A toy firm needs a mini remote-control toy robot for children who want to drive and chase on a table top and carry the robot home in a pocket. It is a cheap product, bought on impulse, so cost comes before refinement. It should look like a stocky tracked robot in a helmet. Its eyes glow, it beeps, its head looks from side to side while it drives, and its arms can be posed by hand.

The handset already exists. It has two buttons, forward and back, and sends 38 kHz infrared on channel A or B, so that two robots can play together. With those two buttons alone, a child must be able to get the robot out of a corner. The robot runs indoors on hard, flat surfaces, and it will be pushed and twisted by hand. Its cells must be a type that any shop sells. They may be reached only with a tool, and the door's fastener must not come loose from the door.

The maker has its own moulding, press and assembly shops. The usual trade suppliers offer turned, cast, machined, sheet-metal, rubber, printed and electronic parts.

| Target | Limit |
|---|---|
| Yearly volume | 200,000 |
| Size, arms at rest | up to 75 wide, 50 deep, 85 mm high |
| Mass with cells | up to 55 g |
| Speed on fresh cells | 0.1 to 0.2 m/s |
| Turning circle | radius up to 80 mm |
| Head swing while driving | at least 10° each way |
| Arm swing | at least 150°, stays where put |
| Power while running | 0.25 W |
| Running time per set of cells | 0.5 h |
| Infrared range | 5 m, from any side |
| Toy-standard pull on any part a hand can grip | 70 N for 10 s |

## Design

## What really loads a 45 g toy

I expect 40 to 45 g, so the whole robot weighs at most 0.44 N. Driving loads are tiny. The 70 N pull is about 160 times the weight, so it governs the arms, tracks and joints. Driving sets only the gearing.

The harder problem is function. Two buttons have to give forward, back and a turn, and the head has to move as well. At this price every extra motor hurts.

## Four choices that fix the layout

| Question | Chosen | Dropped, and why |
|---|---|---|
| Running gear | Two rear wheels and a front roller, hidden by rigid false tracks | Real tracks need belts, sprockets and a drive on each side to steer, and they scrub in every turn |
| Steering | Front roller whose axle skews by itself in reverse | Two motors need a second gear train and motor bridge, and double the motor cost of a cheap toy |
| Head | Crank driven from the wheel axle | A motor in the head adds a second drive circuit and more wires through the neck |
| Cells | Three LR44, 4.5 V, 5.9 g | Two AAA weigh about 23 g, 17 g more, which takes the robot to at least 57 g, past its limit. Their 3 V also leaves little above the receiver's 2.7 V |

The cells lie across the back above the rear axle. The board stands upright in front of them, and the gear case lies between the tracks.

## From motor to floor

A 6 × 16.5 mm coreless motor comes with a 26.4:1 planetary head. Without that head, I would need about four more stages of 2.4:1 in a case 15 mm wide.

- **Speed:** The output turns at about 1,070 rpm behind a 22 Ω ballast. Two 10:24 stages give 5.76:1, so the axle turns at 186 rpm. On 16 mm tyres that is 186/60 × π × 16 = 156 mm/s.
- **Torque:** At a stall the head gives 0.55 mN·m, so the axle gets 0.55 × 5.76 × 0.75 = 2.4 mN·m. At rated current it gets 1.2 mN·m. Rolling drag at 5% of the weight asks 0.022 N × 8 mm = 0.18 mN·m. I estimate the head's share at under 0.5 mN·m.
- **Overload:** The driven wheel carries under 0.2 N. With friction of 1 it slips at 0.2 × 8 = 1.6 mN·m. With the head's share that is 2.1 mN·m, below the stall on fresh cells, so driving needs no slip clutch.
- **Teeth:** 2.4 mN·m on a 4.8 mm pitch radius is 0.5 N. At about 3 MPa in the tooth root, against some 20 MPa for long running, module 0.4 and a 1.6 mm face are ample for driving. Hard pushing by hand, with the robot pressed down, must be worked out and tested, and may yet ask for a clutch. Every mesh pairs acetal with PA6.
- **Bearings:** The 1.5 mm steel axle runs in plain 1.6 mm holes in the case.

Only the right wheel is fixed to the axle. In the turn the two wheels follow radii of about 55 and 73 mm, so a solid axle would scrub a tyre all the way round. The left wheel therefore runs loose, and a rib inside its track keeps it on.

## A turn without a steering motor

The front roller is pressed on a 12 mm pin with round ends. The left end sits in a pocket, and the right end lies in a slot. The pin turns with the roller, so the robot's weight makes the right end roll along the slot's roof. Going forward it settles at the straight end. In reverse it runs 3.2 mm forward and skews the axle by 18°, after about 20 mm of travel if nothing slips.

With a 19 mm wheelbase and the pivot 5.25 mm off centre, the circle has a radius of 5.25 + 19/tan 18° = 64 mm. The child backs up, the robot swings round, and it drives off in a new direction. The price is that it always turns to the same side.

The turn asks about 0.03 g (0.136² / 0.064 = 0.29 m/s²). I estimate tipping at 0.17 g, still to be tested. If a knock lifts the roller, a heel behind the wheels touches after about 8° of lean.

## Making the head look round

A third 10:24 pair turns a crank gear at 77 rpm, or 1.3 swings a second. Its 1.2 mm throw acts 14.0 mm from the lever's pivot and rocks the lever by asin(1.2/14.0) = 4.9°. The upper arm is 17.4 mm long and moves a peg 1.5 mm each way. That peg stands 5.1 mm to the side of the neck's axis, so the head turns at least 16°. Play in the joints and bending of the lever take about 3° of that.

A wedge in the body stops the neck at 20°. A child will hold the head while the motor runs, so the lever's arms are only 0.9 mm wide and bend.

## Shells that trap the moving parts

Helmet and body both split on the plane of the neck and shoulders. The two body shells close round the neck and the headed arm pegs, so these joints need no retaining pieces. An O-ring of 1 mm cord, squeezed into 0.75 mm, holds each arm. I estimate 10 mN·m of friction or more, while a 2 g arm needs about 0.4 mN·m (0.02 N × 20 mm). Lugs stop the arm 80° up and 100° back.

The pull test is the tight case:

- **Track tail:** 70 N acts 14.5 mm behind the glued plug. On a section modulus of 59 mm³ that bends it to 17 MPa. Twist of the open section adds to this and may govern, so it must be worked out.
- **Fist:** Pulled across, 70 N acts 17.5 mm from the tenon, whose modulus is 29 mm³. That gives 42 MPa, against about 45 MPa short-term yield for ABS. Pulled outward, the tenon bends to 31 MPa and also twists to 29 MPa, together about 59 MPa, so it yields. With the arm at a stop, the pull across also twists the 4 mm peg to 16 × 70 × 21.6 / (π × 4³) = 120 MPa, and the peg breaks.

So before release the tenon, the upper arm below it, the peg and its stops must be redesigned to bear 70 N on the fist from any side. The model still lacks this redesign. An arm that snaps off can leave a child with a small, sharp piece.

## Light, signal and current

The receiver lies lens up in the crown, under an infrared-passing window, so the handset can be on any side. Two white lamps light a milky guide behind the visor. A piezo disc sits behind slots in the back of the helmet.

Seven 0.5 mm wires make a 1.7 mm bundle. It passes through a sleeve of 1.8 mm bore in the hollow neck, then a slack loop, to a keyed seven-way plug. The motor has its own two-way plug. A slide switch selects A, off or B.

Motor and logic have separate supply rails. In a stall the receiver gets about 3.3 V on fresh cells, but at 1.3 V a cell only 2.9 V, too near its 2.7 V minimum. This must be measured on worn cells, and may ask for a larger ballast.

## Processes at 200,000 a year

| Pieces | Material | Process | What it asks |
|---|---|---|---|
| Shells, chest insert, door, visor, ears, arms, tracks, gear case | ABS | injection moulding | 1.1 to 1.5 mm main walls, draft, a side core for the hollow of each shoulder cap |
| Eye lens; crest window | milky PS; infrared-passing PC | injection moulding | even thickness in the light's path |
| Gears, lever, wheels, roller | acetal or PA6 | injection moulding | gates clear of bores and sunk below thrust faces |
| Tyres; roller tyre | TPE; silicone | injection; pressed | groove over a bead on the rim |
| Axle | steel C10C | cold heading | collar small enough to upset from wire |
| Cell contacts | stainless spring steel 301 | stamping | 0.2 mm strip, leaf and solder legs in one |
| Board | FR4 | etched, reflowed | clamped by two body screws |

Motor, pins, O-rings, switch, lamps, receiver, sounder, plugs and screws are bought.

## Building it, and changing cells

1. Build the chassis: gear pin, motor, axle, gears, lever and roller, then the cover and three screws. Wheels and tracks follow.
2. Build the head round its wires and close it with two screws.
3. Set chassis and head in a jig, add the back with its board, plug in, lay in the arms, and close the front with four screws.
4. Load the cells, the middle one last over its ribbon, and fit the door.

The door screw has a 1.2 mm waist in a 1.4 mm hole, and its 1.7 mm thread cannot drop out. Cells are the only service item. The glued tracks and arms are not repairable.

## Check against the brief

| Target | Verdict |
|---|---|
| Volume | Not shown: the processes suit it, but cavities, cycle times and assembly hours must be worked out |
| Low cost | Not costed: parts, tools and assembly to be priced before release |
| Size | Met: about 64 × 42 × 76 mm |
| Mass | 40 to 45 g by estimate, to be weighed |
| Speed | Met: 0.16 m/s on fresh cells; it falls as they run down |
| Turning circle | Met by geometry: 64 mm; repeatability to be tested |
| Out of a corner | Not shown: the tail swings left in reverse, so a wall there may block it. The path must be drawn for either side; if it jams, the steering must change |
| Head swing | About 13° expected, against 10°; clearances at their limits and the drag of neck and wires to be worked out |
| Arms | Swing met: 180°; holding to be tested |
| Power | Not shown: 4.5 V × 55 mA = 0.25 W leaves no margin, and the current is an estimate. Measure it; if it is over, dim the lamps or gear the drive lower |
| Running time | To be tested: 28 of a nominal 120 mAh, but button cells give much less at this current; if too little, cut the current or enlarge the cells |
| Infrared range | To be tested: 8 to 10 m expected, but the upward lens's sensitivity to level light must be worked out |
| 70 N pull | Missed on the arms: an outward pull on the fist makes the tenon yield, and with an arm at its stop the peg gives way at about 15 N on the fist. Track tail and head to be worked out, then tested |
| Channels | Met: switch for A or B |
| Cell access | Met: LR44 is widely sold, tool needed, screw captive |

Two more weak spots remain. A fall straight on the crest window needs a test on first mouldings. With all play taken up, I estimate that the gears' contact ratio drops to 1.17, so the bores must hold their size.

design.py (build123d, millimetres) builds the pieces and their assembly, and ends with product, the parts list, where each made piece names the folder of its shop programs. Its other words: bodies: what moves as one, the first standing still; joins: how the copies of a body hold; joints: a tree, each at 0 in the pose drawn; holds_by: the pair that keeps a setting, or hand, or load; stops: copies that meet at the end of a range; loops: pins that close a linkage; couples: gears, screws, belts and cables; followers: pushed along until they touch; rolls: how it runs on the floor; cables: drawn only; order: each copy with the way it comes from, and how far; show: about six seconds of the product at work; along: threaded on before the wire is fixed; pushed: stays until it is moved on; yearly: how many are made in a year; spec: the ratings, loads, sizes and flows of such a product; drives: what moves each axis. Part 1 of 3:

FILE: design.py
"""Mini infrared toy robot. One motor drives the right rear wheel and, through a crank and a lever, swings the head;
in reverse the front roller's axle skews, so that the robot circles; the arms are posed by hand."""

import math
from functools import cache

from build123d import *


WALL = 1.5  # shells
RIB = 1.1  # ribs, lugs and flanges
DRAFT = 0.7  # degrees
SEAT = 0.05  # gap on each side of a piece that lies still in another
PLAY = 0.2  # on the diameter of running fits
RUN = 0.1  # on the diameter of close running fits: steel shafts in cored holes, and the head's linkage
LEAD_IN = 0.3  # chamfer of holes and of what enters them
GRIP = 0.05  # on the diameter of press fits on knurls
FAR = 50  # length of a cut that goes right through

# Thread-forming screws 1.7 and heat stakes
SCREW_D, SCREW_L, SCREW_HEAD_D, SCREW_HEAD_H = 1.7, 8, 3.2, 1.4
PILOT_D, PILOT_L, CLEAR_D, BOSS_D, WELL_D, TUBE_D, TUBE_FLOOR, SPIGOT_L = 1.35, 7.5, 2, 3.6, 3.6, 5.6, 1.2, 1
STAKE_D, STAKE_HEAD_D, STAKE_HEAD_H = 1.5, 2.6, 0.6
DIMPLE_D, DIMPLE_DEPTH = 1.2, 0.15  # a pin gate breaks off in it, below the face

# Helmet
HELMET_R, HELMET_Z = 19.1, 56  # the dome and the height of its centre
JAW_R, JAW_ANGLE, UNDER_SLOPE = 7.4, 10, 4  # below the dome it rounds in to a shallow cone
TRIM_PROUD, CREST_W = 0.45, 7.2  # visor rim and crest; the crest stands twice as proud on top
CREST_END_Z = 66  # where the crest ends behind
VISOR_R, VISOR_LOW, VISOR_CORNER, RIM_W = 14.3, 56.7, 2.8, 1.7
PANEL_LINE_Z, PANEL_LINE_W = 56.3, 0.4
EYE_X, EYE_Z, EYE_D, EYE_RING, EYE_BRIDGE = 5.75, 63.4, 5.2, 0.85, 0.8
WINDOW_Y = 7  # half the length of the crest window
EAR_D, EAR_RIM_X, EAR_STEP_D, EAR_STEP_X, EAR_X = 11.4, 19.2, 7.6, 20, 21.1
EAR_FLANGE_D, EAR_FLANGE_X = 12.8, 15.2
WINDOW_LIP_X, WINDOW_LIP_Y, WINDOW_LIP_Z = 4.8, 5.5, 71
WINDOW_STEP_Y, WINDOW_STEP_Z, WINDOW_LEDGE_LOW = -5.7, 72.8, 71.6  # the window's front end is stepped, and rests on a ledge of the helmet front
VISOR_STAKES, VISOR_LUG_Y, VISOR_FLANGE, VISOR_BACK_Y = [(-4.6, 53.6), (4.6, 53.6)], -15, 1, -7.4
LENS_H, LENS_BACK_Y, LAMP_Y = 6.2, -13.6, -9.2  # the lens's stake and the lamps' flanges bear at these y
HELMET_SCREWS, HELMET_JOINT_Y = [(-9.8, 52), (9.8, 52)], -6
HELMET_TABS = (35, 60, 120, 145)  # degrees round the seam
LAMP_D, LAMP_L, LAMP_LEAD_X, LAMP_LEAD_L = 3, 5.2, 1.27, 3  # T-1 lamps
RECEIVER, RECEIVER_AT, RECEIVER_LEGS, RECEIVER_LEG_L = (5, 7, 2.8), (0, 0.8, 70), (-2, 0, 2), 2.5
RECEIVER_LENS_R, WINDOW_WALL = 2, 1.05  # the lens stands in the crest window, its top above the helmet's edges
SOUNDER_D, SOUNDER_Y, SOUNDER_Z, SOUND_SLOT, SOUND_PITCH = 12, 14.6, 57, (6, 1.2), 2.6

# Neck
NECK_D, NECK_BORE, NECK_SHOULDER_D, NECK_FLANGE_D, NECK_FLANGE_T, NECK_DRAFT = 8, 5.6, 10.4, 13, 1.5, 2.5
COLLAR_TOP, COLLAR_LOW = 45.9, 44.3
NECK_LOW = COLLAR_LOW - PLAY - NECK_FLANGE_T
NECK_SWING, NECK_STOP = 20, 15  # degrees each way to the stop, and half the stop's own angle
SLEEVE_D, SLEEVE_BORE, SLEEVE_L, SLEEVE_Z = 2.8, 1.8, 5, 47  # the helmet's floor pinches it round the seven wires
PEG_X, PEG_Y, PEG_Z, PEG_D = 5.1, -1.5, 40.9, 2

# Torso and skirt
BELLY_R, BELLY_Z, BELLY_ARC, BELLY_OVAL = 15.7, 32.8, 17.5, 0.93  # half width, its height, radius of the outline, depth to width
TORSO_LOW = 19  # inside the skirt
CHEST_Z, CHEST_W, CHEST_H, CHEST_PROUD, BORDER_W, BORDER_PROUD = 37.9, 5.5, 12.8, 1.1, 1.2, 0.45
CHEST_STAKES = [(34.8, -12.4), (40.6, -10.3)]  # height, and y of the face under the head
SKIRT_X, SKIRT_BEND_Z, SKIRT_LEAN, SKIRT_TAPER, SKIRT_EDGE_R = 21.6, 16.7, 20, 5.5, 3.2
KNEE_Y, KNEE_Z, KNEE_R = -19.7, 17, 5.5
LAP_Y, LAP_Z, LAP_R, HIP_Y, HIP_Z, HIP_R = -8.5, 25, 8, -4, 31.5, 4.5
HEM_Z, HEM_LOW, HEM_START_Y, HEM_END_Y, HEM_R = 11.3, 7.8, -13.5, -4, 0.9
GROOVE_W, GROOVE_DEPTH, GROOVE_LOW = 2.8, 1.2, 8.8
RECESS_X, RECESS_LOW, RECESS_ARC, RECESS_CORNER = 13.8, 21.2, 42, 3.5  # the groove forks into a recess round the belly
TOE_LIP_PROUD, TOE_LIP_H = 0.4, 0.8  # bead on the hem, over each toe
HUB_Z, HUB_D, HUB_STEP_D, HUB_PROUD = 12.9, 9.8, 6.2, 0.7
IDLER_Z, IDLER_D = 25.8, 5.6
UPPER_SCREWS = [(-8.3, 35.6), (8.3, 35.6)]  # they clamp the board too
LOWER_SCREWS, LOWER_JOINT_Y = [(-14.8, 19.7), (14.8, 19.7)], 2

# Cell box, door and switch
CELL_D, CELL_H, CELLS = 11.6, 5.4, 3  # IEC LR44
CELL_Y, CELL_Z, BAY_X, BAY_D = 13.4, 25.5, 9.4, 12
BACK_Y, PACK_X, PACK_TOP, PACK_R = 21, 11, 33, 2
DOOR_LOW, DOOR_SCREW_Z, DOOR_EAR_D = 18.8, 34.8, 4.6
DOOR_HOOK_Z, DOOR_TONGUE_W, DOOR_TONGUE_L = 18, 6, 1.5
DOOR_Y = BACK_Y - WALL
WAIST_D, WAIST_L, DOOR_HOLE_D = 1.2, 4.4, 1.4  # the door's screw is captive: its waist slides in a hole smaller than its thread
MARK_L, MARK_W, MARK_DEPTH = 3.4, 0.8, 0.25  # plus and minus in the floor of the bay
RIBBON_W, RIBBON_T, RIBBON_END_Y, RIBBON_TAIL = 4, 0.1, 18, 50  # it lifts the middle cell out; its tail lies over the cell up to this angle
STRIP_T, STRIP_R, CONTACT_W, LEAF_W, LEAF_GAP, LEG_W = 0.2, 0.8, 7.8, 3.6, 0.5, 1
CONTACT_TOP, LEAF_ROOT, LEAF_L, LEAF_TIP, LEAF_TIP_ANGLE = 19.3, 2, 7, 1.1, 45
LEAF_FREE = 11  # degrees: each leaf follows 1.4, its frame springing with it, and three cells may be 1.2 thinner than drawn
LEG_PITCH, LEG_L = 6.2, 1.6
SWITCH, SWITCH_LEVER, SWITCH_STEP, SWITCH_Z = (10.6, 4.4, 4.5), (2, 1.5, 4), 2, 39.4
SWITCH_PINS, SWITCH_LEGS, SWITCH_PANEL_Y = (-3, -1, 1, 3), (-5.1, 5.1), 12.2

# Board: it stands upright, its parts to the front; its x and y are the robot's x and z
BOARD_T, BOARD_Y = 0.8, 6
BOARD_X, BOARD_LOW, BOARD_SHOULDER, BOARD_TOP_X, BOARD_TOP = 11, 18.4, 35, 7, 42.2
WIRE_D, LEG_HOLE, SWITCH_PIN_HOLE, SWITCH_LEG_HOLE = 0.5, 1.3, 0.9, 1.5
CELL_PADS = [(side * (BAY_X - STRIP_T / 2), CELL_Z + up * LEG_PITCH / 2) for side in (1, -1) for up in (-1, 1)]
SOCKETS = {"head": (7, (-0.6, 35.6)), "motor": (2, (-5, 30.2))}  # ways, and the middle of the footprint
PLUG_PITCH, SOCKET_D, SOCKET_H, SOCKET_OFFSET, SOCKET_FLOOR, MATED_H = 1, 2.9, 4.25, 0.45, 1.3, 6.3  # JST SH, top entry

# Arms, in the shoulder's frame: x outward along its axis, y to the back, z up the arm
SHOULDER_X, SHOULDER_Z, SHOULDER_TILT = 14.1, 38.6, 20
RAISED = {"left": -8, "right": 5}
ARM_UP, ARM_BACK = 80, 100  # degrees at which the pivot's lug meets its stops, before the arm meets the helmet
PIVOT_D, PIVOT_L, PIVOT_HEAD_D, PIVOT_HEAD_T, PIVOT_PAD_H = 4, 2.2, 6.4, 1.3, 9.8
LUG_R, LUG_W, LEDGE_L, RING_RAMP = 4.8, 4, 1.9, (0.35, 1)
RING_CORD, RING_ROOM = 1, 0.75  # an O-ring under the pivot's head is the friction spring
CAP_L, CAP_W, CAP_TOP, CAP_RIM, CAP_RIM_SLOPE, CAP_FULL = 14, 13.4, 4.9, -6.4, 5, 2.4
CAP_STEP, CAP_STEP_X, CAP_STEP_Z = 0.4, 8.6, -2.2
CAP_PLATE, CAP_PLATE_Z, CAP_PLATE_SLOPE = 0.3, 3.2, 8  # raised plate along the top
CAP_WALL, ARM_PARTING, ARM_TOP = 1.45, 6, -5.8
TENON_X, TENON_D, TENON_L, TENON_CORE_D = (4.7, 9.7), 6, 4, 1.8
UPPER_ARM_X, UPPER_ARM_D, UPPER_ARM_LOW = (4, 11), 7, -10.3
ELBOW_Z, ELBOW_X, ELBOW_D, ELBOW_DISC_D, ELBOW_DISC_X, DROOP = -13, (4.5, 10.6), 5.8, 4.4, 11.8, 15
FOREARM_X, FOREARM_S, FOREARM_H = (4.2, 11.1), (4.5, 12), 7.4  # s runs from the elbow to the knuckles
FIST_X, FIST_S, FIST_H = (3.9, 11.6), (11.6, 16.8), 8.8
KNUCKLE_X, KNUCKLE_S, KNUCKLE_T = (4.8, 10.2), 18, (-4.7, 3)
CUFF_X, CUFF_S, CUFF_T = 1.9, (5.4, 10.4), (1.4, 4.3)
THUMB_X, THUMB_S, THUMB_T = 2, (12, 15.6), (-4, -1.2)
PAD_X, PAD_S, PAD_H = 12.2, (8.5, 14), 4
FLUTE_S, FLUTE_W, FLUTE_X = (6.4, 8, 9.6), 0.8, 7.8

# Tracks: rigid imitations that stand clear of the floor
TRACK_X, TRACK_Y, TRACK_Z, TRACK_R, TRACK_WALL = (1.5, 18.2), (-21, 20), 6.9, 4.3, 1.2
TREADS, TREAD_DEPTH, TREAD_R = 7, 0.25, 0.45
TRACK_DRAFT, TRACK_PLUG_Y, TRACK_PLUG_L, WHEEL_NOTCH_X, KEEPER_Z = 0.6, (-16, 1.2), 3, 11.2, (9.4, 12)

# Wheels and steering
WHEEL_X, TYRE_W, ROLLER_W = 9.2, 2.6, 1.8
TYRE_D, RIM_D, BEAD, WHEEL_HUB_D, TYRE_STRETCH = 16, 12.8, 0.4, 3.4, 0.4
AXLE_Y, AXLE_D, AXLE_COLLAR_D, AXLE_COLLAR_T, END_FLOAT = 10, 1.5, 2.8, 0.9, 0.15
PIN_D, GEAR_PIN_L, ROLLER_PIN_L = 1.5, 14, 12
ROLLER_Y, ROLLER_D, ROLLER_RIM_D, ROLLER_HUB_W, STEER = -9, 9, 6.2, 2.8, 18
ROLLER_ROCK = 0.5  # degrees that the play of its bearings lets the axle rock
BEARING_X, SLIT_TOP = 3.2, 8  # mouths of the roller's bearings, and top of the slit before it

# Gearing: 10:24 twice to the axle, and once more from the axle to the crank
MODULE, PRESSURE_ANGLE, BACKLASH = 0.4, 20, 0.08
PINION, WHEEL, SHIFT = 10, 24, 0.3
FACE, GEAR_HUB_D, GATE_R, WHEEL_GATE_R = 1.6, 3, 3, 4.4
GEAR_GAP = 0.8  # between the planes of the gears: more than their end float together, 0.55
MESH = MODULE * (PINION + WHEEL) / 2
PIN_ANGLE, MOTOR_ANGLE = 159, 142  # from the axle to the gear pin, and on to the motor, measured from +y
AXLE_GEAR_X = -2.7
COMPOUND_X = AXLE_GEAR_X + FACE + GEAR_GAP
CRANK_X = COMPOUND_X + FACE + GEAR_GAP
GEAR_PIN_X = -6.6  # the pin is pressed into the case down to here, and runs through the cover
THROW, ECCENTRIC_D = 1.2, 5.4
LEVER_T, LEVER_W, LEVER_Z, PRONG, PEG_FORK_T = 1.7, 0.9, 23.5, 1.2, 2.5
MOTOR_D, MOTOR_L, GEARHEAD_L, MOTOR_SHAFT_D, MOTOR_SHAFT_L = 6, 16.5, 7, 1, 2.9
MOTOR_X, MOTOR_LIP, MOTOR_WALL, MOTOR_TAB_Y, PINION_X, PINION_L = -1.8, 0.9, 1, 1.3, -0.7, 1.9

# Gear case
CASE_X, CASE_SIDE, CASE_WALL = 7.5, 1.4, 1.2
CASE_FRONT, CASE_REAR, CASE_LOW, NOSE_TOP, CASE_TOP = -16.7, 17.3, 2.5, 13.7, 17.7
BROW_Y, TOWER_Y, TOWER_TOP = (-14.5, -10.5), (-6.4, 2.4), 28.4
TONGUE_L, TONGUE_T, TONGUE_X = 1.4, 1.15, 3.2
SUMP_X = AXLE_GEAR_X - 0.5
HEEL_Y, HEEL_Z = 19.8, 1.2  # the heel touches at 8 degrees of lean, if a knock lifts the roller
NOSE_SCREW, TAIL_SCREW, TAIL_SCREW_X = (-8.6, 13.3), (14.3, 14.7), 2.4  # the tail screw lies sunk behind the wheel
CASE_DOWEL, DOWEL_D = (-14.4, 11.4), 1.4


def toward(point, length, angle):
    return point[0] + length * math.cos(math.radians(angle)), point[1] + length * math.sin(math.radians(angle))


def tan(angle):
    return math.tan(math.radians(angle))


AXLE = (AXLE_Y, TYRE_D / 2)
GEAR_PIN = toward(AXLE, MESH, PIN_ANGLE)
MOTOR = toward(GEAR_PIN, MESH, MOTOR_ANGLE)
LEVER_PIVOT = (PEG_Y, LEVER_Z)
LEVER_ARM = math.dist(LEVER_PIVOT, GEAR_PIN)
LEVER_ANGLE = math.degrees(math.atan2(GEAR_PIN[1] - LEVER_Z, GEAR_PIN[0] - PEG_Y))
ECCENTRIC = toward(GEAR_PIN, THROW, LEVER_ANGLE)
ROLLER = (ROLLER_Y, ROLLER_D / 2)
SWIVEL_X = (ROLLER_PIN_L - PIN_D) / 2  # the roller's axle skews about the centre of its round left end
SLOT_Y = ROLLER_Y - 2 * SWIVEL_X * math.sin(math.radians(STEER))  # where its right end stands in reverse
CASE_INNER = CASE_X - CASE_SIDE
LEAF_RISE = BAY_X - STRIP_T - CELLS * CELL_H / 2
SHOULDER = Pos(SHOULDER_X, 0, SHOULDER_Z) * Rot(0, -SHOULDER_TILT, 0)


# ---------------------------------------------------------------- features that many pieces use

def at_y(y):
    """Sketch plane with the robot's x and z; it faces the front."""
    return Plane.XZ.offset(-y)


def at_x(x):
    """Sketch plane with the robot's y and z; it faces +x."""
    return Plane.YZ.offset(x)


def rod(root, tip, d, draft=0.0):
    """A round post or core pin, d across at its tip and thicker toward its root by the draft."""
    way = Vector(tip) - Vector(root)
    plane = Plane(root, z_dir=way)
    return Solid.make_cone(d / 2 + way.length * tan(draft), d / 2, way.length, plane) if draft else Solid.make_cylinder(d / 2, way.length, plane)


def along_x(at, x0, x1, d, draft=0.0):
    return rod((x0, *at), (x1, *at), d, draft)


def along_z(z0, z1, d, draft=0.0, x=0.0):
    return rod((x, 0, z0), (x, 0, z1), d, draft)


def block(xs, ys, zs, narrows=None, draft=DRAFT):
    """A block between two x, two y and two z; with a direction, it has that size at its root and narrows that way."""
    (x0, x1), (y0, y1), (z0, z1) = sorted(xs), sorted(ys), sorted(zs)
    box = Solid.make_box(x1 - x0, y1 - y0, z1 - z0, Plane((x0, y0, z0)))
    if not narrows:
        return box
    faces = box.faces().sort_by(Axis((0, 0, 0), narrows))
    return Solid.extrude_taper(-faces[0], faces[-1].center() - faces[0].center(), draft)


def both(size):
    return -size, size


def ball(r, z=HELMET_Z):
    return Solid.make_sphere(r, Plane((0, 0, z), x_dir=(0, 0, -1), z_dir=(1, 0, 0)))


def prism(sketch, plane, length, draft=0.0):
    with BuildPart() as solid:
        with BuildSketch(plane):
            add(sketch)
        extrude(amount=length, taper=draft)
    return solid.part


def stake(root, face, staked):
    """A peg that ends in a head on the face; as moulded it is plain, and longer by the head's volume."""
    way, spare = (Vector(face) - Vector(root)).normalized(), STAKE_HEAD_H * (STAKE_HEAD_D / STAKE_D) ** 2
    if staked:
        return rod(root, face, STAKE_D, DRAFT) + rod(face, Vector(face) + way * STAKE_HEAD_H, STAKE_HEAD_D)
    return rod(root, Vector(face) + way * spare, STAKE_D - 2 * spare * tan(DRAFT), DRAFT)


def screw_well(x, z, joint_y):
    """Counterbore from the back and clearance hole of a case screw."""
    return [rod((x, BACK_Y, z), (x, joint_y + TUBE_FLOOR, z), WELL_D, DRAFT), rod((x, BACK_Y, z), (x, joint_y - 1, z), CLEAR_D)]


def pilot(mouth, way, length=PILOT_L):
    """Pilot hole of a thread-forming screw, with its lead-in; it has its size half way down."""
    mouth, way = Vector(mouth), Vector(way)
    return [rod(mouth, mouth + way * length, PILOT_D - length * tan(DRAFT), DRAFT), lead_in(mouth, way, PILOT_D)]


def lead_in(mouth, way, d, depth=LEAD_IN):
    """The cone at the mouth of a hole that runs that way."""
    return rod(mouth, Vector(mouth) + Vector(way) * depth, d, 40)


def dimple(at, way, d=DIMPLE_D):
    return rod(at, Vector(at) + Vector(way) * DIMPLE_DEPTH, d - DIMPLE_DEPTH, 25)


# ---------------------------------------------------------------- head

@cache
def helmet_form(grow=0.0, turn=180):
    """The front half of the helmet as one solid, or all of it."""
    jaw = toward((0, HELMET_Z), HELMET_R - JAW_R, -JAW_ANGLE)
    under = toward(jaw, JAW_R + grow, UNDER_SLOPE - 90)
    with BuildPart() as form:
        with BuildSketch(Plane.XZ):
            with BuildLine():
                CenterArc((0, HELMET_Z), HELMET_R + grow, -JAW_ANGLE, 90 + JAW_ANGLE)
                CenterArc(jaw, JAW_R + grow, UNDER_SLOPE - 90, 90 - UNDER_SLOPE - JAW_ANGLE)
                Polyline(under, (0, under[1] - under[0] * tan(UNDER_SLOPE)), (0, HELMET_Z + HELMET_R + grow))
            make_face()
        revolve(axis=-Axis.Z, revolution_arc=turn)
    return form.part


def visor_outline(grow=0.0):
    with BuildSketch() as outline:
        with Locations((0, HELMET_Z)):
            Circle(VISOR_R + grow)
        with Locations((0, VISOR_LOW - grow)):
            Rectangle(FAR, FAR, align=(Align.CENTER, Align.MIN), mode=Mode.INTERSECT)
        fillet(outline.vertices().group_by(Axis.Y)[0], VISOR_CORNER + grow)
    return outline.sketch


def visor_plug(grow=0.0):
    """The visor's outline, drawn through the helmet's wall with draft."""
    return prism(visor_outline(grow + 0.1), at_y(-5), HELMET_R, DRAFT)


def helmet_trim(with_rim):
    """The raised crest, which in front runs into the rim round the visor."""
    with BuildPart() as trim:
        with BuildSketch(Plane.XZ) as outline:
            with Locations((0, CREST_END_Z)):
                RectangleRounded(CREST_W, 20, 1, align=(Align.CENTER, Align.MIN))
            if with_rim:
                add(visor_outline(RIM_W))
                fillet([v for v in outline.vertices() if abs(abs(v.X) - CREST_W / 2) < 0.01 and v.Y < HELMET_Z + HELMET_R], 0.8)
        extrude(amount=HELMET_R + 2)
        add(ball(HELMET_R + TRIM_PROUD, HELMET_Z + TRIM_PROUD), mode=Mode.INTERSECT)
        fillet([e for e in trim.faces().filter_by(GeomType.SPHERE).edges() if e.center().Y < -1], 0.35)
    return trim.part


def helmet_notches():
    """Openings in the seam: for the ears, for the crest window, and for the wires and their sleeve in the neck."""
    return [*(rod((side * EAR_FLANGE_X, 0, HELMET_Z), (side * EAR_X, 0, HELMET_Z), EAR_D + 2 * SEAT) for side in (-1, 1)),
            block(both(CREST_W / 2 + 3 * SEAT), (-WINDOW_Y - SEAT, 0), (WINDOW_LIP_Z - 1, 80), (0, -1, 0)),
            along_z(NECK_LOW - 1, COLLAR_TOP, NECK_BORE), along_z(COLLAR_TOP, COLLAR_TOP + 0.5, SLEEVE_D, 70), along_z(COLLAR_TOP, HELMET_Z, SLEEVE_D - 0.3)]


def helmet_half(with_rim):
    """What the two helmet shells share, built as the front one."""
    with BuildPart() as half:
        add(helmet_form())
        with BuildSketch(Plane.XZ):  # panel line from ear to ear
            with Locations((HELMET_R, PANEL_LINE_Z)):
                RegularPolygon(PANEL_LINE_W / 2, 4)
        revolve(axis=Axis.Z, mode=Mode.SUBTRACT)
        add(helmet_trim(with_rim))
        with BuildSketch(Plane.XZ):  # neck with its thrust shoulder and flange
            neck, flange, thrust, slope = NECK_D / 2, NECK_FLANGE_D / 2, NECK_SHOULDER_D / 2, tan(NECK_DRAFT)
            Polygon((0, NECK_LOW - flange * slope), (flange, NECK_LOW), (flange, COLLAR_LOW - PLAY - (flange - neck) * slope), (neck, COLLAR_LOW - PLAY),
                    (neck, COLLAR_TOP + SEAT), (thrust, COLLAR_TOP + SEAT + (thrust - neck) * slope), (thrust, COLLAR_TOP + 1), (0, COLLAR_TOP + 1), align=None)
        revolve(axis=-Axis.Z, revolution_arc=180)
        add(helmet_form(-WALL, 360), mode=Mode.SUBTRACT)
        for side in (-1, 1):  # a rib behind each ear's flange, and the flange's groove
            heights = (HELMET_Z - 5.5, HELMET_Z - 0.6) if with_rim else (HELMET_Z - 2.5, HELMET_Z + 5.5)  # in front it ends under the visor's flange
            rib = block((side * (EAR_FLANGE_X - SEAT), side * (EAR_FLANGE_X - SEAT - RIB - 0.2)), (-HELMET_R, -EAR_D / 2 + 2.5), heights, (0, 1, 0), 0.55)
            add(rib & helmet_form(-WALL / 2))
            add(rod((side * (EAR_FLANGE_X - SEAT), 0, HELMET_Z), (side * (EAR_FLANGE_X + RIB + SEAT), 0, HELMET_Z), EAR_FLANGE_D + PLAY), mode=Mode.SUBTRACT)
        add(helmet_notches(), mode=Mode.SUBTRACT)
    return half.part


def window_ledge():
    """It bridges the front end of the crest window's notch; the visor's flange passes under it."""
    with BuildPart() as ledge:
        add(block(both(WINDOW_LIP_X), (-WINDOW_Y - 2, WINDOW_STEP_Y - 2 * SEAT), (WINDOW_LEDGE_LOW, WINDOW_STEP_Z - SEAT), (0, 1, 0)))
        chamfer(ledge.faces().sort_by(Axis.Y)[-1].edges().sort_by(Axis.Z)[-1], LEAD_IN)
        add(ball(HELMET_R - WALL / 4), mode=Mode.INTERSECT)
    return ledge.part


def make_helmet_front(staked=True):
    with BuildPart() as shell:
        add(helmet_half(True))
        add(visor_plug(), mode=Mode.SUBTRACT)
        add(window_ledge())
        for x, z in HELMET_SCREWS:  # screw bosses
            add(rod((x, -HELMET_R, z), (x, HELMET_JOINT_Y, z), BOSS_D, DRAFT) & helmet_form(-WALL / 2))
            add(pilot((x, HELMET_JOINT_Y, z), (0, -1, 0)), mode=Mode.SUBTRACT)
        for x, z in VISOR_STAKES:  # pads and stakes for the visor's lugs
            add(rod((x, -HELMET_R, z), (x, VISOR_LUG_Y - SEAT, z), STAKE_HEAD_D, DRAFT) & helmet_form(-WALL / 2))
            add(stake((x, VISOR_LUG_Y - 1, z), (x, VISOR_LUG_Y + RIB, z), staked))
        add(rod((PEG_X, PEG_Y, NECK_LOW + 0.5), (PEG_X, PEG_Y, PEG_Z - 1), PEG_D))  # the peg that the lever pushes
        chamfer(shell.edges().group_by(Axis.Z)[0], 0.3)
    return shell.part


def make_helmet_rear():
    inside = helmet_form(-WALL / 2, 360)
    x, y, z = RECEIVER_AT
    with BuildPart() as shell:
        add(helmet_half(False).mirror(Plane.XZ))
        with BuildSketch(Plane.XY.offset(COLLAR_LOW)):  # the notch in the neck's flange ends on the body's stop
            Polygon((0, 0), *(toward((0, 0), NECK_FLANGE_D, 90 + way * (NECK_SWING + NECK_STOP)) for way in (-1, 1)), align=None)
            Circle(NECK_D / 2 + 0.1, mode=Mode.SUBTRACT)
        extrude(amount=-2 * NECK_FLANGE_T, mode=Mode.SUBTRACT)
        for angle in HELMET_TABS:  # tabs that line the seam up
            tab = block((HELMET_R - WALL - RIB - 0.2, HELMET_R), (-1.2, 9), both(1.5), (0, -1, 0)) - block((HELMET_R - WALL - 3 * SEAT, FAR), (-2, 0.2), both(2))
            add((Pos(0, 0, HELMET_Z) * Rot(0, -angle, 0) * tab) & inside)
        for side in (-1, 1):  # cheeks of the receiver's channel: they carry the crest window's rear end and back the visor's top
            across = side * (RECEIVER[0] / 2 - SEAT), side * (CREST_W / 2 + 0.7)
            add(block(across, (VISOR_BACK_Y + 2 * SEAT, HELMET_R), (z - RIB, WINDOW_LIP_Z + 0.1), (0, -1, 0), 0.55) & inside)
        add(block(both(RECEIVER[0] / 2 + 0.5), (y - RECEIVER[1] / 2, HELMET_R), (z - RIB - 0.3, z + 0.1), (0, -1, 0), 0.55) & inside)  # its floor
        add(rod((0, HELMET_R, SOUNDER_Z), (0, SOUNDER_Y - 1, SOUNDER_Z), SOUNDER_D + 2, DRAFT) & inside)  # ring seat of the sounder
        add(rod((0, SOUNDER_Y - 2, SOUNDER_Z), (0, SOUNDER_Y, SOUNDER_Z), SOUNDER_D + PLAY), mode=Mode.SUBTRACT)
        add(rod((0, SOUNDER_Y - 2, SOUNDER_Z), (0, HELMET_R, SOUNDER_Z), SOUNDER_D - 1.2) & helmet_form(-WALL - SEAT, 360), mode=Mode.SUBTRACT)
        with BuildSketch(at_y(HELMET_R + 1)):  # sound slots
            with Locations((0, SOUNDER_Z)), GridLocations(0, SOUND_PITCH, 1, 3):
                SlotOverall(*SOUND_SLOT)
        extrude(amount=HELMET_R + 1 - SOUNDER_Y, mode=Mode.SUBTRACT)
        for x, z in HELMET_SCREWS:
            add(rod((x, HELMET_R, z), (x, HELMET_JOINT_Y, z), TUBE_D, DRAFT) & inside)
            add(block((x - 0.8, x + 0.8), (0.5, HELMET_R), (NECK_LOW, z), (0, -1, 0)) & inside)  # web to the jaw
            add(screw_well(x, z, HELMET_JOINT_Y), mode=Mode.SUBTRACT)
    return shell.part


def eye_rings(grow=0.0):
    with BuildSketch() as rings:
        with Locations((-EYE_X, EYE_Z), (EYE_X, EYE_Z)):
            Circle(EYE_D / 2 + grow)
            Circle(EYE_D / 2 - EYE_RING - grow, mode=Mode.SUBTRACT)
            Rectangle(EYE_D + 1, EYE_BRIDGE - 2 * grow, mode=Mode.SUBTRACT)
    return rings.sketch


def make_visor(staked=True):
    inner = HELMET_R - WALL
    with BuildPart() as visor:
        add(visor_plug(-2 * SEAT) & ball(HELMET_R))
        add(visor_plug(VISOR_FLANGE) & ball(inner - SEAT))  # flange behind the helmet's wall
        add(block(both(FAR), (VISOR_BACK_Y, FAR), (0, 80)), mode=Mode.SUBTRACT)
        add(ball(inner - RIB - SEAT), mode=Mode.SUBTRACT)
        add(visor_plug(-1.3) & ball(inner + SEAT), mode=Mode.SUBTRACT)
        for x, z in VISOR_STAKES:  # lugs
            with BuildSketch(at_y(VISOR_LUG_Y + RIB)):
                with Locations((x, z)):
                    Circle(BOSS_D / 2)
                    Rectangle(BOSS_D, VISOR_LOW + 0.2 - z, align=(Align.CENTER, Align.MIN))
            extrude(amount=RIB)
            add(block((x - BOSS_D / 2, x + BOSS_D / 2), (-HELMET_R, VISOR_LUG_Y + 0.5), (VISOR_LOW - 1, VISOR_LOW + 0.2)) & ball(inner - RIB / 2))
            add(rod((x, -HELMET_R, z), (x, 0, z), STAKE_D + 2 * SEAT), mode=Mode.SUBTRACT)
        add(prism(eye_rings(2 * SEAT), at_y(0), HELMET_R + 1), mode=Mode.SUBTRACT)
        add(stake((0, LENS_BACK_Y - 3.2, EYE_Z), (0, LENS_BACK_Y, EYE_Z), staked))  # holds the eye lens
    return visor.part


def make_eye_lens():
    """Milky light guide: its broken rings stand in the visor's slots, and it carries the two lamps."""
    inner = HELMET_R - WALL
    with BuildPart() as lens:
        with BuildSketch(at_y(-5)):  # backing
            with Locations((0, EYE_Z)):
                SlotCenterToCenter(2 * EYE_X, LENS_H)
        extrude(amount=HELMET_R, taper=DRAFT)
        add(ball(inner), mode=Mode.INTERSECT)
        add(prism(eye_rings(SEAT), at_y(-10), 9, DRAFT) & ball(HELMET_R - SEAT))
        add(ball(inner - RIB), mode=Mode.SUBTRACT)
        for x, y, d in ((-EYE_X, LAMP_Y, EYE_D - 0.2), (0, LENS_BACK_Y, BOSS_D), (EYE_X, LAMP_Y, EYE_D - 0.2)):  # lamp sockets and the stake's pad
            add(rod((x, -HELMET_R, EYE_Z), (x, y, EYE_Z), d, DRAFT) & ball(inner - RIB / 2))
        for x in both(EYE_X):
            add(rod((x, LAMP_Y, EYE_Z), (x, LAMP_Y - 6.5, EYE_Z), LAMP_D, DRAFT) & ball(inner - RIB + 0.1), mode=Mode.SUBTRACT)
        add(rod((0, -HELMET_R, EYE_Z), (0, 0, EYE_Z), STAKE_D + 2 * SEAT), mode=Mode.SUBTRACT)
    return lens.part


def window_step():
    """Room for the helmet's ledge under the crest window's front end."""
    return block(both(FAR), (-FAR, WINDOW_STEP_Y), (0, WINDOW_STEP_Z))


def make_crest_window():
    with BuildPart() as window:
        add(block(both(CREST_W / 2), both(WINDOW_Y), (WINDOW_LIP_Z, 80), (0, 0, 1)) & ball(HELMET_R + TRIM_PROUD, HELMET_Z + TRIM_PROUD))
        fillet(window.faces().filter_by(GeomType.SPHERE).edges(), 0.3)
        add(block(both(WINDOW_LIP_X), both(WINDOW_LIP_Y), (WINDOW_LIP_Z, 80), (0, 0, 1)) & ball(HELMET_R - WALL - SEAT))  # lips under the helmet's wall
        room = block(both(RECEIVER[0] / 2 + 2 * SEAT), both(WINDOW_Y - RIB), (WINDOW_LIP_Z - 1, 80), (0, 0, 1))  # for the receiver
        add(room & ball(HELMET_R + TRIM_PROUD - WINDOW_WALL, HELMET_Z + TRIM_PROUD), mode=Mode.SUBTRACT)
        add(window_step(), mode=Mode.SUBTRACT)
    return window.part


def make_ear():
    """Its axis is z, measured from the middle of the head."""
    r, step = EAR_D / 2, EAR_STEP_D / 2
    with BuildPart() as ear:
        with BuildSketch(Plane.XZ):
            with BuildLine():
                Polyline((0, EAR_X - WALL), (step - 0.6, EAR_X - WALL - 0.5), (r - RIB - 0.1, EAR_RIM_X - 1), (r - RIB, EAR_FLANGE_X), (EAR_FLANGE_D / 2, EAR_FLANGE_X),
                         (EAR_FLANGE_D / 2, EAR_FLANGE_X + RIB), (r, EAR_FLANGE_X + RIB), (r - SEAT, EAR_RIM_X - 0.3))
                RadiusArc((r - SEAT, EAR_RIM_X - 0.3), (step, EAR_STEP_X), -3)
                Line((step, EAR_STEP_X), (step - 0.2, EAR_STEP_X + 0.45))
                TangentArc((0, EAR_X), (step - 0.2, EAR_STEP_X + 0.45), tangent=(1, 0))
                Line((0, EAR_X), (0, EAR_X - WALL))
            make_face()
        revolve(axis=Axis.Z)
    return ear.part


# ---------------------------------------------------------------- body

@cache
def torso_form(grow=0.0, turn=180):
    """The front half of the barrel, or all of it."""
    centre, arc = (BELLY_R - BELLY_ARC, BELLY_Z), BELLY_ARC + grow
    rim_z = COLLAR_TOP - 0.4 + grow
    low, rim = (toward(centre, arc, math.degrees(math.asin((z - BELLY_Z) / arc))) for z in (TORSO_LOW, rim_z))
    with BuildPart() as form:
        with BuildSketch(Plane.XZ):
            with BuildLine():
                ThreePointArc(low, toward(centre, arc, 0), rim)
                Polyline(rim, (0, rim_z + rim[0] * tan(UNDER_SLOPE)), (0, TORSO_LOW), low)
            make_face()
        revolve(axis=-Axis.Z, revolution_arc=turn)
        scale(by=(1, BELLY_OVAL, 1), about=(0, 0, 0))
    return form.part


def skirt_side(grow=0.0):
    """The skirt as seen from the side."""
    with BuildSketch() as side:
        front = [(HIP_Y, HIP_Z), (LAP_Y, LAP_Z), (KNEE_Y, KNEE_Z), (KNEE_Y, 0)]
        Polygon(*front, *[(-y, z) for y, z in front[::-1]], align=None)
        for z, r in ((KNEE_Z, KNEE_R), (LAP_Z, LAP_R), (HIP_Z, HIP_R)):
            fillet(side.vertices().filter_by_position(Axis.Y, z - 0.01, z + 0.01), r)
        if grow:
            offset(amount=grow)
    return side.sketch


@cache
def skirt_form(grow=0.0):
    """The front half of the skirt; the room inside it runs on down to the floor."""
    top_x = SKIRT_X - (HIP_Z + 5 - SKIRT_BEND_Z) * tan(SKIRT_LEAN)
    with BuildPart() as form:
        with BuildSketch(Plane.XZ) as front:
            Polygon((-SKIRT_X, -5), (SKIRT_X, -5), (SKIRT_X, SKIRT_BEND_Z), (top_x, HIP_Z + 5), (-top_x, HIP_Z + 5), (-SKIRT_X, SKIRT_BEND_Z), align=None)
            fillet(front.vertices().group_by(Axis.Y)[1], 12)
            if grow:
                offset(amount=grow)
        extrude(amount=1 - KNEE_Y, taper=SKIRT_TAPER)
        add(prism(skirt_side(grow), at_x(-FAR / 2), FAR), mode=Mode.INTERSECT)
        slopes = [f for f in form.faces() if abs(f.center().X) < 0.1 and f.center().Y < -0.1 and f.center().Z > 3]
        fillet([e for f in slopes for e in f.edges() if abs(e.center().X) > 10], SKIRT_EDGE_R + grow)
        if not grow:
            add(below_hem(), mode=Mode.SUBTRACT)
            hem = [f for f in form.faces() if abs(f.center().X) < 0.1 and f.normal_at().Z < -0.5]
            fillet([e for f in hem for e in f.edges() if abs(e.center().X) > 10 or e.center().Y < KNEE_Y + 0.1], HEM_R)
    return form.part


def groove_outline(grow=0.0):
    """The groove between the legs and the recess round the belly, from the front."""
    with BuildSketch() as outline:
        with Locations((0, RECESS_LOW + RECESS_ARC)):
            Circle(RECESS_ARC + grow)
        Rectangle(2 * (RECESS_X + grow), FAR, align=(Align.CENTER, Align.MIN), mode=Mode.INTERSECT)
        fillet(outline.vertices().group_by(Axis.Y)[0], RECESS_CORNER + grow)
        Rectangle(GROOVE_W + 2 * grow, HIP_Z, align=(Align.CENTER, Align.MIN))
        fillet(outline.vertices().group_by(Axis.Y)[1], 0.8)
    return outline.sketch


@cache
def body_form(grow=0.0):
    """The front half of torso and skirt, with the groove between the legs."""
    with BuildPart() as form:
        add(skirt_form(grow))
        groove = prism(groove_outline(-grow), at_y(0), FAR) - prism(skirt_side(grow - GROOVE_DEPTH), at_x(-FAR / 2), FAR)
        add(groove & block(both(FAR), (-FAR, HIP_Y), (3, FAR)), mode=Mode.SUBTRACT)
        add(torso_form(grow))
    return form.part


def below_hem():
    """All that lies under the lower edge of the front shell."""
    with BuildPart() as room:
        with BuildSketch(at_x(-FAR / 2)) as side:
            Polygon((-FAR / 2, -1), (0, -1), (0, HEM_LOW), (HEM_END_Y, HEM_LOW + 0.1), (HEM_START_Y, HEM_Z), (-FAR / 2, HEM_Z + 0.2), align=None)
            fillet(side.vertices().filter_by_position(Axis.X, HEM_START_Y - 0.1, HEM_END_Y + 0.1), 8)
        extrude(amount=FAR)
    return room.part


def disc(d, proud):
    """Half of a stepped disc that imitates a track wheel; it stands on x = 0."""
    with BuildPart() as wheel:
        with BuildSketch(Plane.XY):
            step = d / 2 * HUB_STEP_D / HUB_D
            Polygon((-WALL + 0.3, 0), (-WALL + 0.3, -d / 2), (proud - 0.35, -d / 2), (proud - 0.1, 0.3 - d / 2),
                    (proud, -step), (2 * proud - 0.2, 0.2 - step), (2 * proud, 0), align=None)
        revolve(axis=Axis.X)
        split(bisect_by=Plane.XZ, keep=Keep.TOP)
    return wheel.part


def body_notches():
    """Openings in the seam: the eyes of the arms' pivots, and the collar of the neck."""
    eye = SHOULDER * rod((-PIVOT_L - 0.1, 0, 0), (1, 0, 0), PIVOT_D + PLAY)
    return [eye, eye.mirror(Plane.YZ), rod((0, 0, NECK_LOW), (0, 0, HELMET_Z), NECK_D + PLAY)]


def shoulder_pad():
    """Bearing of the left shoulder, with the ledge that stops the pivot's lug and a ramp that leads the O-ring in."""
    lean, (ramp_h, ramp_l) = BELLY_R * tan(DRAFT), RING_RAMP
    with BuildPart() as pad:
        add(block((-PIVOT_L - lean, 2), (-BELLY_R, 0), both(PIVOT_PAD_H / 2), (0, 1, 0)))
        top = (BELLY_R - LUG_R + 1) * tan(DRAFT) - LUG_W / 2
        add(block((-PIVOT_L - LEDGE_L, 0), (-BELLY_R, 0.3 - PIVOT_HEAD_D / 2), (-PIVOT_PAD_H / 2, top), (0, 1, 0)))
        with BuildSketch(Plane.XY):
            Polygon((ramp_h - PIVOT_L, 0), (-PIVOT_L - ramp_h, 0), (-PIVOT_L - ramp_h, -2 * ramp_l), align=None)
        extrude(amount=PIVOT_PAD_H, both=True, mode=Mode.SUBTRACT)
    return SHOULDER * pad.part


def body_half(outer, room):
    """What the two body shells share, built as the front one."""
    with BuildPart() as side_features:
        add(Pos(SKIRT_X, 0, HUB_Z) * disc(HUB_D, HUB_PROUD))
        add(Pos(SKIRT_X - (IDLER_Z - SKIRT_BEND_Z) * tan(SKIRT_LEAN), 0, IDLER_Z) * Rot(0, -SKIRT_LEAN, 0) * disc(IDLER_D, HUB_PROUD * 0.7))
    pad = shoulder_pad()
    flat = SHOULDER * rod((0, 0, 0), (2, 0, 0), CAP_W)
    keeper = block((TRACK_X[1], SKIRT_X), (KNEE_Y, 0), KEEPER_Z, (0, 1, 0)) & skirt_form(-WALL / 2)  # steadies the track's outer edge
    keeper -= below_hem()
    with BuildPart() as half:
        add(outer)
        add([side_features.part, side_features.part.mirror(Plane.YZ)])
        add(room - [pad, pad.mirror(Plane.YZ), rod((0, 0, COLLAR_LOW), (0, 0, COLLAR_TOP), NECK_SHOULDER_D)], mode=Mode.SUBTRACT)
        add([keeper, keeper.mirror(Plane.YZ)])
        add([flat, flat.mirror(Plane.YZ), *body_notches()], mode=Mode.SUBTRACT)
    return half.part


def chest_outline(grow=0.0):
    with BuildSketch() as outline:
        with Locations((0, CHEST_Z)):
            SlotOverall(CHEST_H + 2 * grow, CHEST_W + 2 * grow, rotation=90)
    return outline.sketch


def chest_boss(grow, proud, edge):
    with BuildPart() as boss:
        add(prism(chest_outline(grow), at_y(-6), BELLY_R) & torso_form(proud))
        fillet(max(boss.faces(), key=lambda f: -f.normal_at().Y).edges(), edge)
    return boss.part


def tongue_sockets(y, way):
    """Sockets for the gear case's tongues at one end."""
    return [block((side * (TONGUE_X - PLAY - RIB), side * (CASE_X + 2 * SEAT + RIB)), (y + way * 3 * SEAT, way * BACK_Y), (HEM_Z + 0.15, NOSE_TOP + RIB)) for side in (-1, 1)]


def tongue_slots(y, way):
    return [block((side * (TONGUE_X - PLAY), side * (CASE_X + 2 * SEAT)), (y - way, y + way * (TONGUE_L + 3 * SEAT)), (NOSE_TOP - TONGUE_T - SEAT, NOSE_TOP + SEAT))
            for side in (-1, 1)]


def make_body_front():
    inside = body_form(-WALL / 2)
    with BuildPart() as shell:
        add(body_half(body_form() + chest_boss(BORDER_W, BORDER_PROUD, 0.3), body_form(-WALL)))
        add(prism(chest_outline(SEAT), at_y(-6), BELLY_R) - torso_form(-SEAT), mode=Mode.SUBTRACT)  # bed of the chest insert
        for z, y in CHEST_STAKES:
            add(rod((0, -BELLY_R, z), (0, y, z), BOSS_D, DRAFT) & inside)
            add(rod((0, -FAR, z), (0, y + 1, z), STAKE_D + 2 * SEAT), mode=Mode.SUBTRACT)
        for side in (-1, 1):  # bead over each toe
            lip = block((side * GROOVE_W / 2, side * TRACK_X[1]), (KNEE_Y - TOE_LIP_PROUD, KNEE_Y + WALL - 0.2), (HEM_Z, HEM_Z + TOE_LIP_H))
            add(lip - below_hem())
        groove_y = KNEE_Y + GROOVE_DEPTH
        add(block(both(GROOVE_W / 2), (groove_y, groove_y + WALL), (GROOVE_LOW, HEM_Z + HEM_R)))  # the groove's floor runs on between the toes
        add(rod((0, -FAR, GROOVE_LOW - 0.8), (0, 0, GROOVE_LOW - 0.8), GROOVE_W - 0.2), mode=Mode.SUBTRACT)
        add([socket & inside for socket in tongue_sockets(CASE_FRONT, -1)])  # they hold the gear case's nose
        add(tongue_slots(CASE_FRONT, -1), mode=Mode.SUBTRACT)
        for places, end in ((UPPER_SCREWS, BOARD_Y - BOARD_T), (LOWER_SCREWS, LOWER_JOINT_Y)):  # screw bosses
            for x, z in places:
                add(rod((x, KNEE_Y, z), (x, end, z), BOSS_D, DRAFT) & (inside + block(both(FAR), (0, FAR), (0, FAR))))
                add(pilot((x, end, z), (0, -1, 0)), mode=Mode.SUBTRACT)
    return shell.part


def make_chest_insert(staked=True):
    with BuildPart() as insert:
        add(chest_boss(0, CHEST_PROUD, 1))
        add(torso_form(), mode=Mode.SUBTRACT)
        for z, y in CHEST_STAKES:
            add(stake((0, -BELLY_R - 1, z), (0, y, z), staked) & torso_form(CHEST_PROUD / 2))
    return insert.part


def pack_outline(grow=0.0, low=HEM_LOW):
    """The cell box from behind."""
    with BuildSketch() as outline:
        with Locations((0, (PACK_TOP + low) / 2)):
            Rectangle(2 * (PACK_X + grow), PACK_TOP - low + 2 * grow)
        fillet(outline.vertices().group_by(Axis.Y)[-1], PACK_R + grow)
    return outline.sketch


def door_ear(d):
    with BuildSketch() as ear:
        with Locations((0, DOOR_SCREW_Z)):
            Circle(d / 2)
            Rectangle(d, DOOR_SCREW_Z - PACK_TOP + 1.2, align=(Align.CENTER, Align.MAX))
    return ear.sketch


def bay(grow=0.0):
    """The trough for three LR44 cells, open to the back."""
    with BuildPart() as trough:
        with BuildSketch(at_x(-FAR / 2)):
            r = BAY_D / 2 + grow
            with BuildLine():
                CenterArc((CELL_Y, CELL_Z), r, 90, 180)
                Polyline((CELL_Y, CELL_Z - r), (BACK_Y + 1, CELL_Z - r - 0.15), (BACK_Y + 1, CELL_Z + r + 0.15), (CELL_Y, CELL_Z + r))
            make_face()
        extrude(amount=FAR)
        add(block(both(BAY_X + grow + 0.15), (BOARD_Y, BACK_Y + 1), (0, FAR), (0, -1, 0), 0.55), mode=Mode.INTERSECT)
    return trough.part


@cache
def rear_form(grow=0.0):
    """The rear half of torso and skirt with the cell box, mirrored to the front."""
    pack = prism(pack_outline(grow + 0.15), at_y(-BOARD_Y), BACK_Y - BOARD_Y + grow, DRAFT)
    return skirt_form(grow) + torso_form(grow) + (pack if grow else pack - below_hem())


def door_bed():
    """Room for the cell door, its tongue and its ear."""
    return [block(both(FAR / 2), (DOOR_Y, FAR), (DOOR_LOW, FAR)),
            block(both(DOOR_TONGUE_W / 2 + PLAY), (DOOR_Y - RIB - PLAY, FAR), (DOOR_HOOK_Z, CELL_Z)),
            block(both(DOOR_EAR_D / 2 + SEAT), (DOOR_Y - RIB, FAR), (CELL_Z, FAR))]


def polarity_marks():
    """Plus and minus, each under the outer cell at its end of the bay."""
    with BuildSketch() as marks:
        with Locations((-CELL_H, CELL_Z), (CELL_H, CELL_Z)):
            Rectangle(MARK_L, MARK_W)
        with Locations((CELL_H, CELL_Z)):
            Rectangle(MARK_W, MARK_L)
    return prism(marks.sketch, at_y(CELL_Y), BAY_D) & bay(MARK_DEPTH)


def neck_stop():
    """A wedge under the collar; it stands in the notch of the neck's flange."""
    with BuildPart() as stop:
        for y in (NECK_D / 2 + 0.4, SWITCH_PANEL_Y):
            with BuildSketch(at_y(y)):
                with Locations((0, COLLAR_TOP)):
                    Rectangle(2 * y * tan(NECK_STOP), COLLAR_TOP - NECK_LOW - 0.2 + y * tan(DRAFT), align=(Align.CENTER, Align.MAX))
        loft()
    return stop.part


def switch_room():
    return Pos(0, BOARD_Y, SWITCH_Z) * block(both(SWITCH[0] / 2 + PLAY), (0, SWITCH[2] + PLAY), both(SWITCH[1] / 2 + PLAY), (0, 1, 0))

def make_body_rear():
    inside = rear_form(-WALL / 2).mirror(Plane.XZ)
    slot = (SWITCH_LEVER[0] + 2 * SWITCH_STEP + 1, SWITCH_LEVER[1] + 1)
    with BuildPart() as shell:
        add(body_half(rear_form(), rear_form(-WALL)).mirror(Plane.XZ))
        add(bay(CASE_WALL) & inside)
        add(neck_stop() & inside)
        add(prism(door_ear(BOSS_D + 0.6), at_y(SWITCH_PANEL_Y - 1), SWITCH_PANEL_Y - 1 - DOOR_Y, DRAFT))  # boss for the door's screw
        add(prism(door_ear(BOSS_D + 0.6), at_y(SWITCH_PANEL_Y - 1), 1.3, DRAFT))
        add(block(both(slot[0] / 2 + 2.6), (SWITCH_PANEL_Y - WALL, BACK_Y), (SWITCH_Z - 3.4, SWITCH_Z + 3.4), (0, -1, 0)) & inside)  # sunk panel round the switch
        with BuildSketch(at_y(SWITCH_PANEL_Y)):
            with Locations((0, SWITCH_Z)):
                RectangleRounded(slot[0] + 2.4, slot[1] + 1.8, 1)
        extrude(amount=-3, mode=Mode.SUBTRACT)
        add(block(both(slot[0] / 2), (BOARD_Y, BACK_Y), (SWITCH_Z - slot[1] / 2, SWITCH_Z + slot[1] / 2)), mode=Mode.SUBTRACT)
        add(switch_room(), mode=Mode.SUBTRACT)
        add([socket & inside for socket in tongue_sockets(CASE_REAR, 1)])  # they hold the gear case's tail
        add(tongue_slots(CASE_REAR, 1), mode=Mode.SUBTRACT)
        add([along_x(AXLE, side * CASE_X, side * WHEEL_NOTCH_X, TYRE_D + 1.2) for side in (-1, 1)], mode=Mode.SUBTRACT)  # room for the tyres
        for x, z in UPPER_SCREWS:  # webs tie these tubes to the cell bay
            add(block((x - 1.6, x + 1.6), (BOARD_Y + 1, BACK_Y), (CELL_Z, z), (0, -1, 0)) & inside)
        for places, end in ((UPPER_SCREWS, BOARD_Y), (LOWER_SCREWS, LOWER_JOINT_Y)):
            for x, z in places:
                add(rod((x, BACK_Y, z), (x, end, z), TUBE_D, DRAFT) & inside)
                add(screw_well(x, z, end), mode=Mode.SUBTRACT)
        for x, z in LOWER_SCREWS:  # these tubes take the front shell's bosses, and so line the seam up
            add(rod((x, LOWER_JOINT_Y, z), (x, LOWER_JOINT_Y - SPIGOT_L, z), TUBE_D) - rod((x, 0, z), (x, LOWER_JOINT_Y, z), BOSS_D + 3 * SEAT, DRAFT))
            add(lead_in((x, LOWER_JOINT_Y - SPIGOT_L, z), (0, 1, 0), BOSS_D + 3 * SEAT), mode=Mode.SUBTRACT)
        add(bay(), mode=Mode.SUBTRACT)
        add(polarity_marks(), mode=Mode.SUBTRACT)
        add(door_bed(), mode=Mode.SUBTRACT)
        add(rod((0, DOOR_Y, DOOR_SCREW_Z), (0, DOOR_Y - WAIST_L, DOOR_SCREW_Z), CLEAR_D, DRAFT), mode=Mode.SUBTRACT)  # the undone screw's thread stands free in this pocket
        add(pilot((0, DOOR_Y - WAIST_L, DOOR_SCREW_Z), (0, -1, 0), PILOT_L + RIB - WAIST_L), mode=Mode.SUBTRACT)
        for x, z in CELL_PADS:  # the contacts' legs pass through the floor
            add(block((math.copysign(BAY_X - 1, x), math.copysign(BAY_X + SEAT, x)), (BOARD_Y, CELL_Y), (z - 1, z + 1)), mode=Mode.SUBTRACT)
    return shell.part


def make_cell_door():
    with BuildPart() as door:
        with BuildSketch(at_y(BACK_Y)):
            add(pack_outline(0, DOOR_LOW + 3 * SEAT))
            with Locations((0, DOOR_HOOK_Z + 3 * SEAT)):
                Rectangle(DOOR_TONGUE_W, 2, align=(Align.CENTER, Align.MIN))
        extrude(amount=WALL)
        fillet(door.faces().sort_by(Axis.Y)[-1].edges(), 0.4)
        add(prism(door_ear(DOOR_EAR_D), at_y(DOOR_Y), RIB))
        add(block(both(DOOR_TONGUE_W / 2), (DOOR_Y - RIB - SEAT, DOOR_Y - SEAT), (DOOR_HOOK_Z - DOOR_TONGUE_L, DOOR_HOOK_Z + 1.4)))
        add(block(both(DOOR_TONGUE_W / 2), (DOOR_Y - RIB, DOOR_Y), (DOOR_HOOK_Z + 3 * SEAT, DOOR_HOOK_Z + 1.4)))
        for up in (-1, 1):  # ribs that keep the cells down and the door in line
            add(block(both(BAY_X - 1.6), (DOOR_Y - 0.9, DOOR_Y), (CELL_Z + up * 3.2, CELL_Z + up * (3.2 + RIB))))
        add(rod((0, 0, DOOR_SCREW_Z), (0, FAR, DOOR_SCREW_Z), DOOR_HOLE_D), mode=Mode.SUBTRACT)
    return door.part


# ---------------------------------------------------------------- arms, built as the left one

@cache
def cap_form(grow=0.0):
    """The shoulder cap's dome, lofted outward through full ovals that close toward its tip."""
    def full(turn):
        return math.copysign(abs(turn) ** (2 / CAP_FULL), turn)

    low = CAP_RIM - 0.6
    sections = []
    for angle in (-8, 4, 16, 30, 44, 57, 68, 77, 83, 87):
        x, size = (CAP_L + grow) * full(math.sin(math.radians(angle))), full(math.cos(math.radians(angle)))
        half, high = (CAP_W / 2 + grow) * size, (CAP_TOP - low + grow) * size
        turns = [math.radians(-90 + 18 * k) for k in range(20)]
        points = [(x, half * full(round(math.cos(t), 6)), low + high * full(round(math.sin(t), 6))) for t in turns]
        sections.append(Wire([Edge.make_spline(points, periodic=True)]))
    return Solid.make_loft(sections)


def under_cap():
    return Pos(0, 0, CAP_RIM) * Rot(0, -CAP_RIM_SLOPE, 0) * block(both(FAR), both(FAR), (-FAR, 0))


def cap_hollow():
    """The room in the cap round the forearm's socket, and that socket's mortise."""
    (x0, x1), rib = TENON_X, RIB + 0.2
    with BuildPart() as room:
        add(cap_form(-CAP_WALL) & block((CAP_WALL + 0.3, FAR), both(FAR), (CAP_RIM - 0.5, FAR), (0, 0, 1), 0.5))
        add(block((x0 - rib, x0), both(FAR / 2), (ARM_TOP, CAP_TOP), (0, 0, -1), 0.5), mode=Mode.SUBTRACT)
        add(block((x1, FAR / 2), both(FAR / 2), (ARM_TOP, CAP_TOP), (0, 0, -1), 0.5), mode=Mode.SUBTRACT)
        for side in (-1, 1):
            add(block((x0 - rib / 2, x1 + rib), (side * (TENON_D / 2 - SEAT), side * FAR / 2), (ARM_TOP, CAP_TOP), (0, 0, -1), 0.5), mode=Mode.SUBTRACT)
    return room.part


def make_shoulder_cap(side=1):
    gap = SEAT
    with BuildPart() as cap:
        add(cap_form())
        add(block((CAP_STEP_X, FAR), both(FAR), (-FAR, CAP_STEP_Z)) - cap_form(-CAP_STEP), mode=Mode.SUBTRACT)  # the lower plate lies under the upper
        add(cap_form(CAP_PLATE) & (Pos(0, 0, CAP_PLATE_Z) * Rot(0, CAP_PLATE_SLOPE, 0) * block(both(FAR), both(FAR), (0, FAR))))  # top plate
        add(under_cap(), mode=Mode.SUBTRACT)
        with BuildSketch(Plane.XY.offset(-FAR / 2)):  # the face toward the body
            Polygon((gap, 0), (gap + CAP_W * tan(1), CAP_W), (-CAP_L, CAP_W), (-CAP_L, -CAP_W), (gap + CAP_W * tan(1), -CAP_W), align=None)
        extrude(amount=FAR, mode=Mode.SUBTRACT)
        add(cap_hollow(), mode=Mode.SUBTRACT)
        add(rod((1, 0, 0), (-PIVOT_L - RING_ROOM, 0, 0), PIVOT_D))  # headed pivot
        with BuildSketch(at_x(-PIVOT_L - RING_ROOM)):
            Rectangle(LUG_W, FAR, rotation=(ARM_UP - ARM_BACK) / 2, align=(Align.CENTER, Align.MIN))  # stop lug
            Circle(LUG_R, mode=Mode.INTERSECT)
            Circle(PIVOT_HEAD_D / 2)
        extrude(amount=-PIVOT_HEAD_T)
        if side < 0:
            whole = cap.part
            add(whole.mirror(Plane.YZ), mode=Mode.REPLACE)
    return cap.part


ELBOW = Pos(0, 0, ELBOW_Z) * Rot(DROOP, 0, 0)


def arm_block(xs, ys, zs, edge):
    """A block with rounded edges that narrows to both sides from the arm's parting."""
    with BuildPart() as piece:
        for x in xs:
            if x != ARM_PARTING:
                add(block((ARM_PARTING, x), ys, zs, (x - ARM_PARTING, 0, 0), 1))
        fillet([e for e in piece.edges() if abs(e.center().X - ARM_PARTING) > 0.01], edge)
    return piece.part


def on_forearm(xs, s, t, edge):
    return ELBOW * arm_block(xs, (-s[0], -s[1]), t, edge)


def forearm_pockets():
    """Cored out from the side toward the body."""
    wall = 1.3
    return [along_x((0, ARM_TOP + TENON_L / 2), 0, TENON_X[1] - wall, TENON_CORE_D, DRAFT),
            block((0, ELBOW_X[1] - wall), both(ELBOW_D / 2 - wall), (ELBOW_Z - ELBOW_D / 2 + wall + 0.4, ARM_TOP - wall), (1, 0, 0)),
            ELBOW * block((0, FOREARM_X[1] - wall), (-FOREARM_S[0] - wall, wall - FOREARM_S[1] + 0.3), (wall - FOREARM_H / 2, CUFF_T[0]), (1, 0, 0)),
            ELBOW * block((0, FIST_X[1] - wall), (-FIST_S[0] - wall + 0.5, wall - FIST_S[1]), (THUMB_T[1], FIST_H / 2 - wall), (1, 0, 0))]
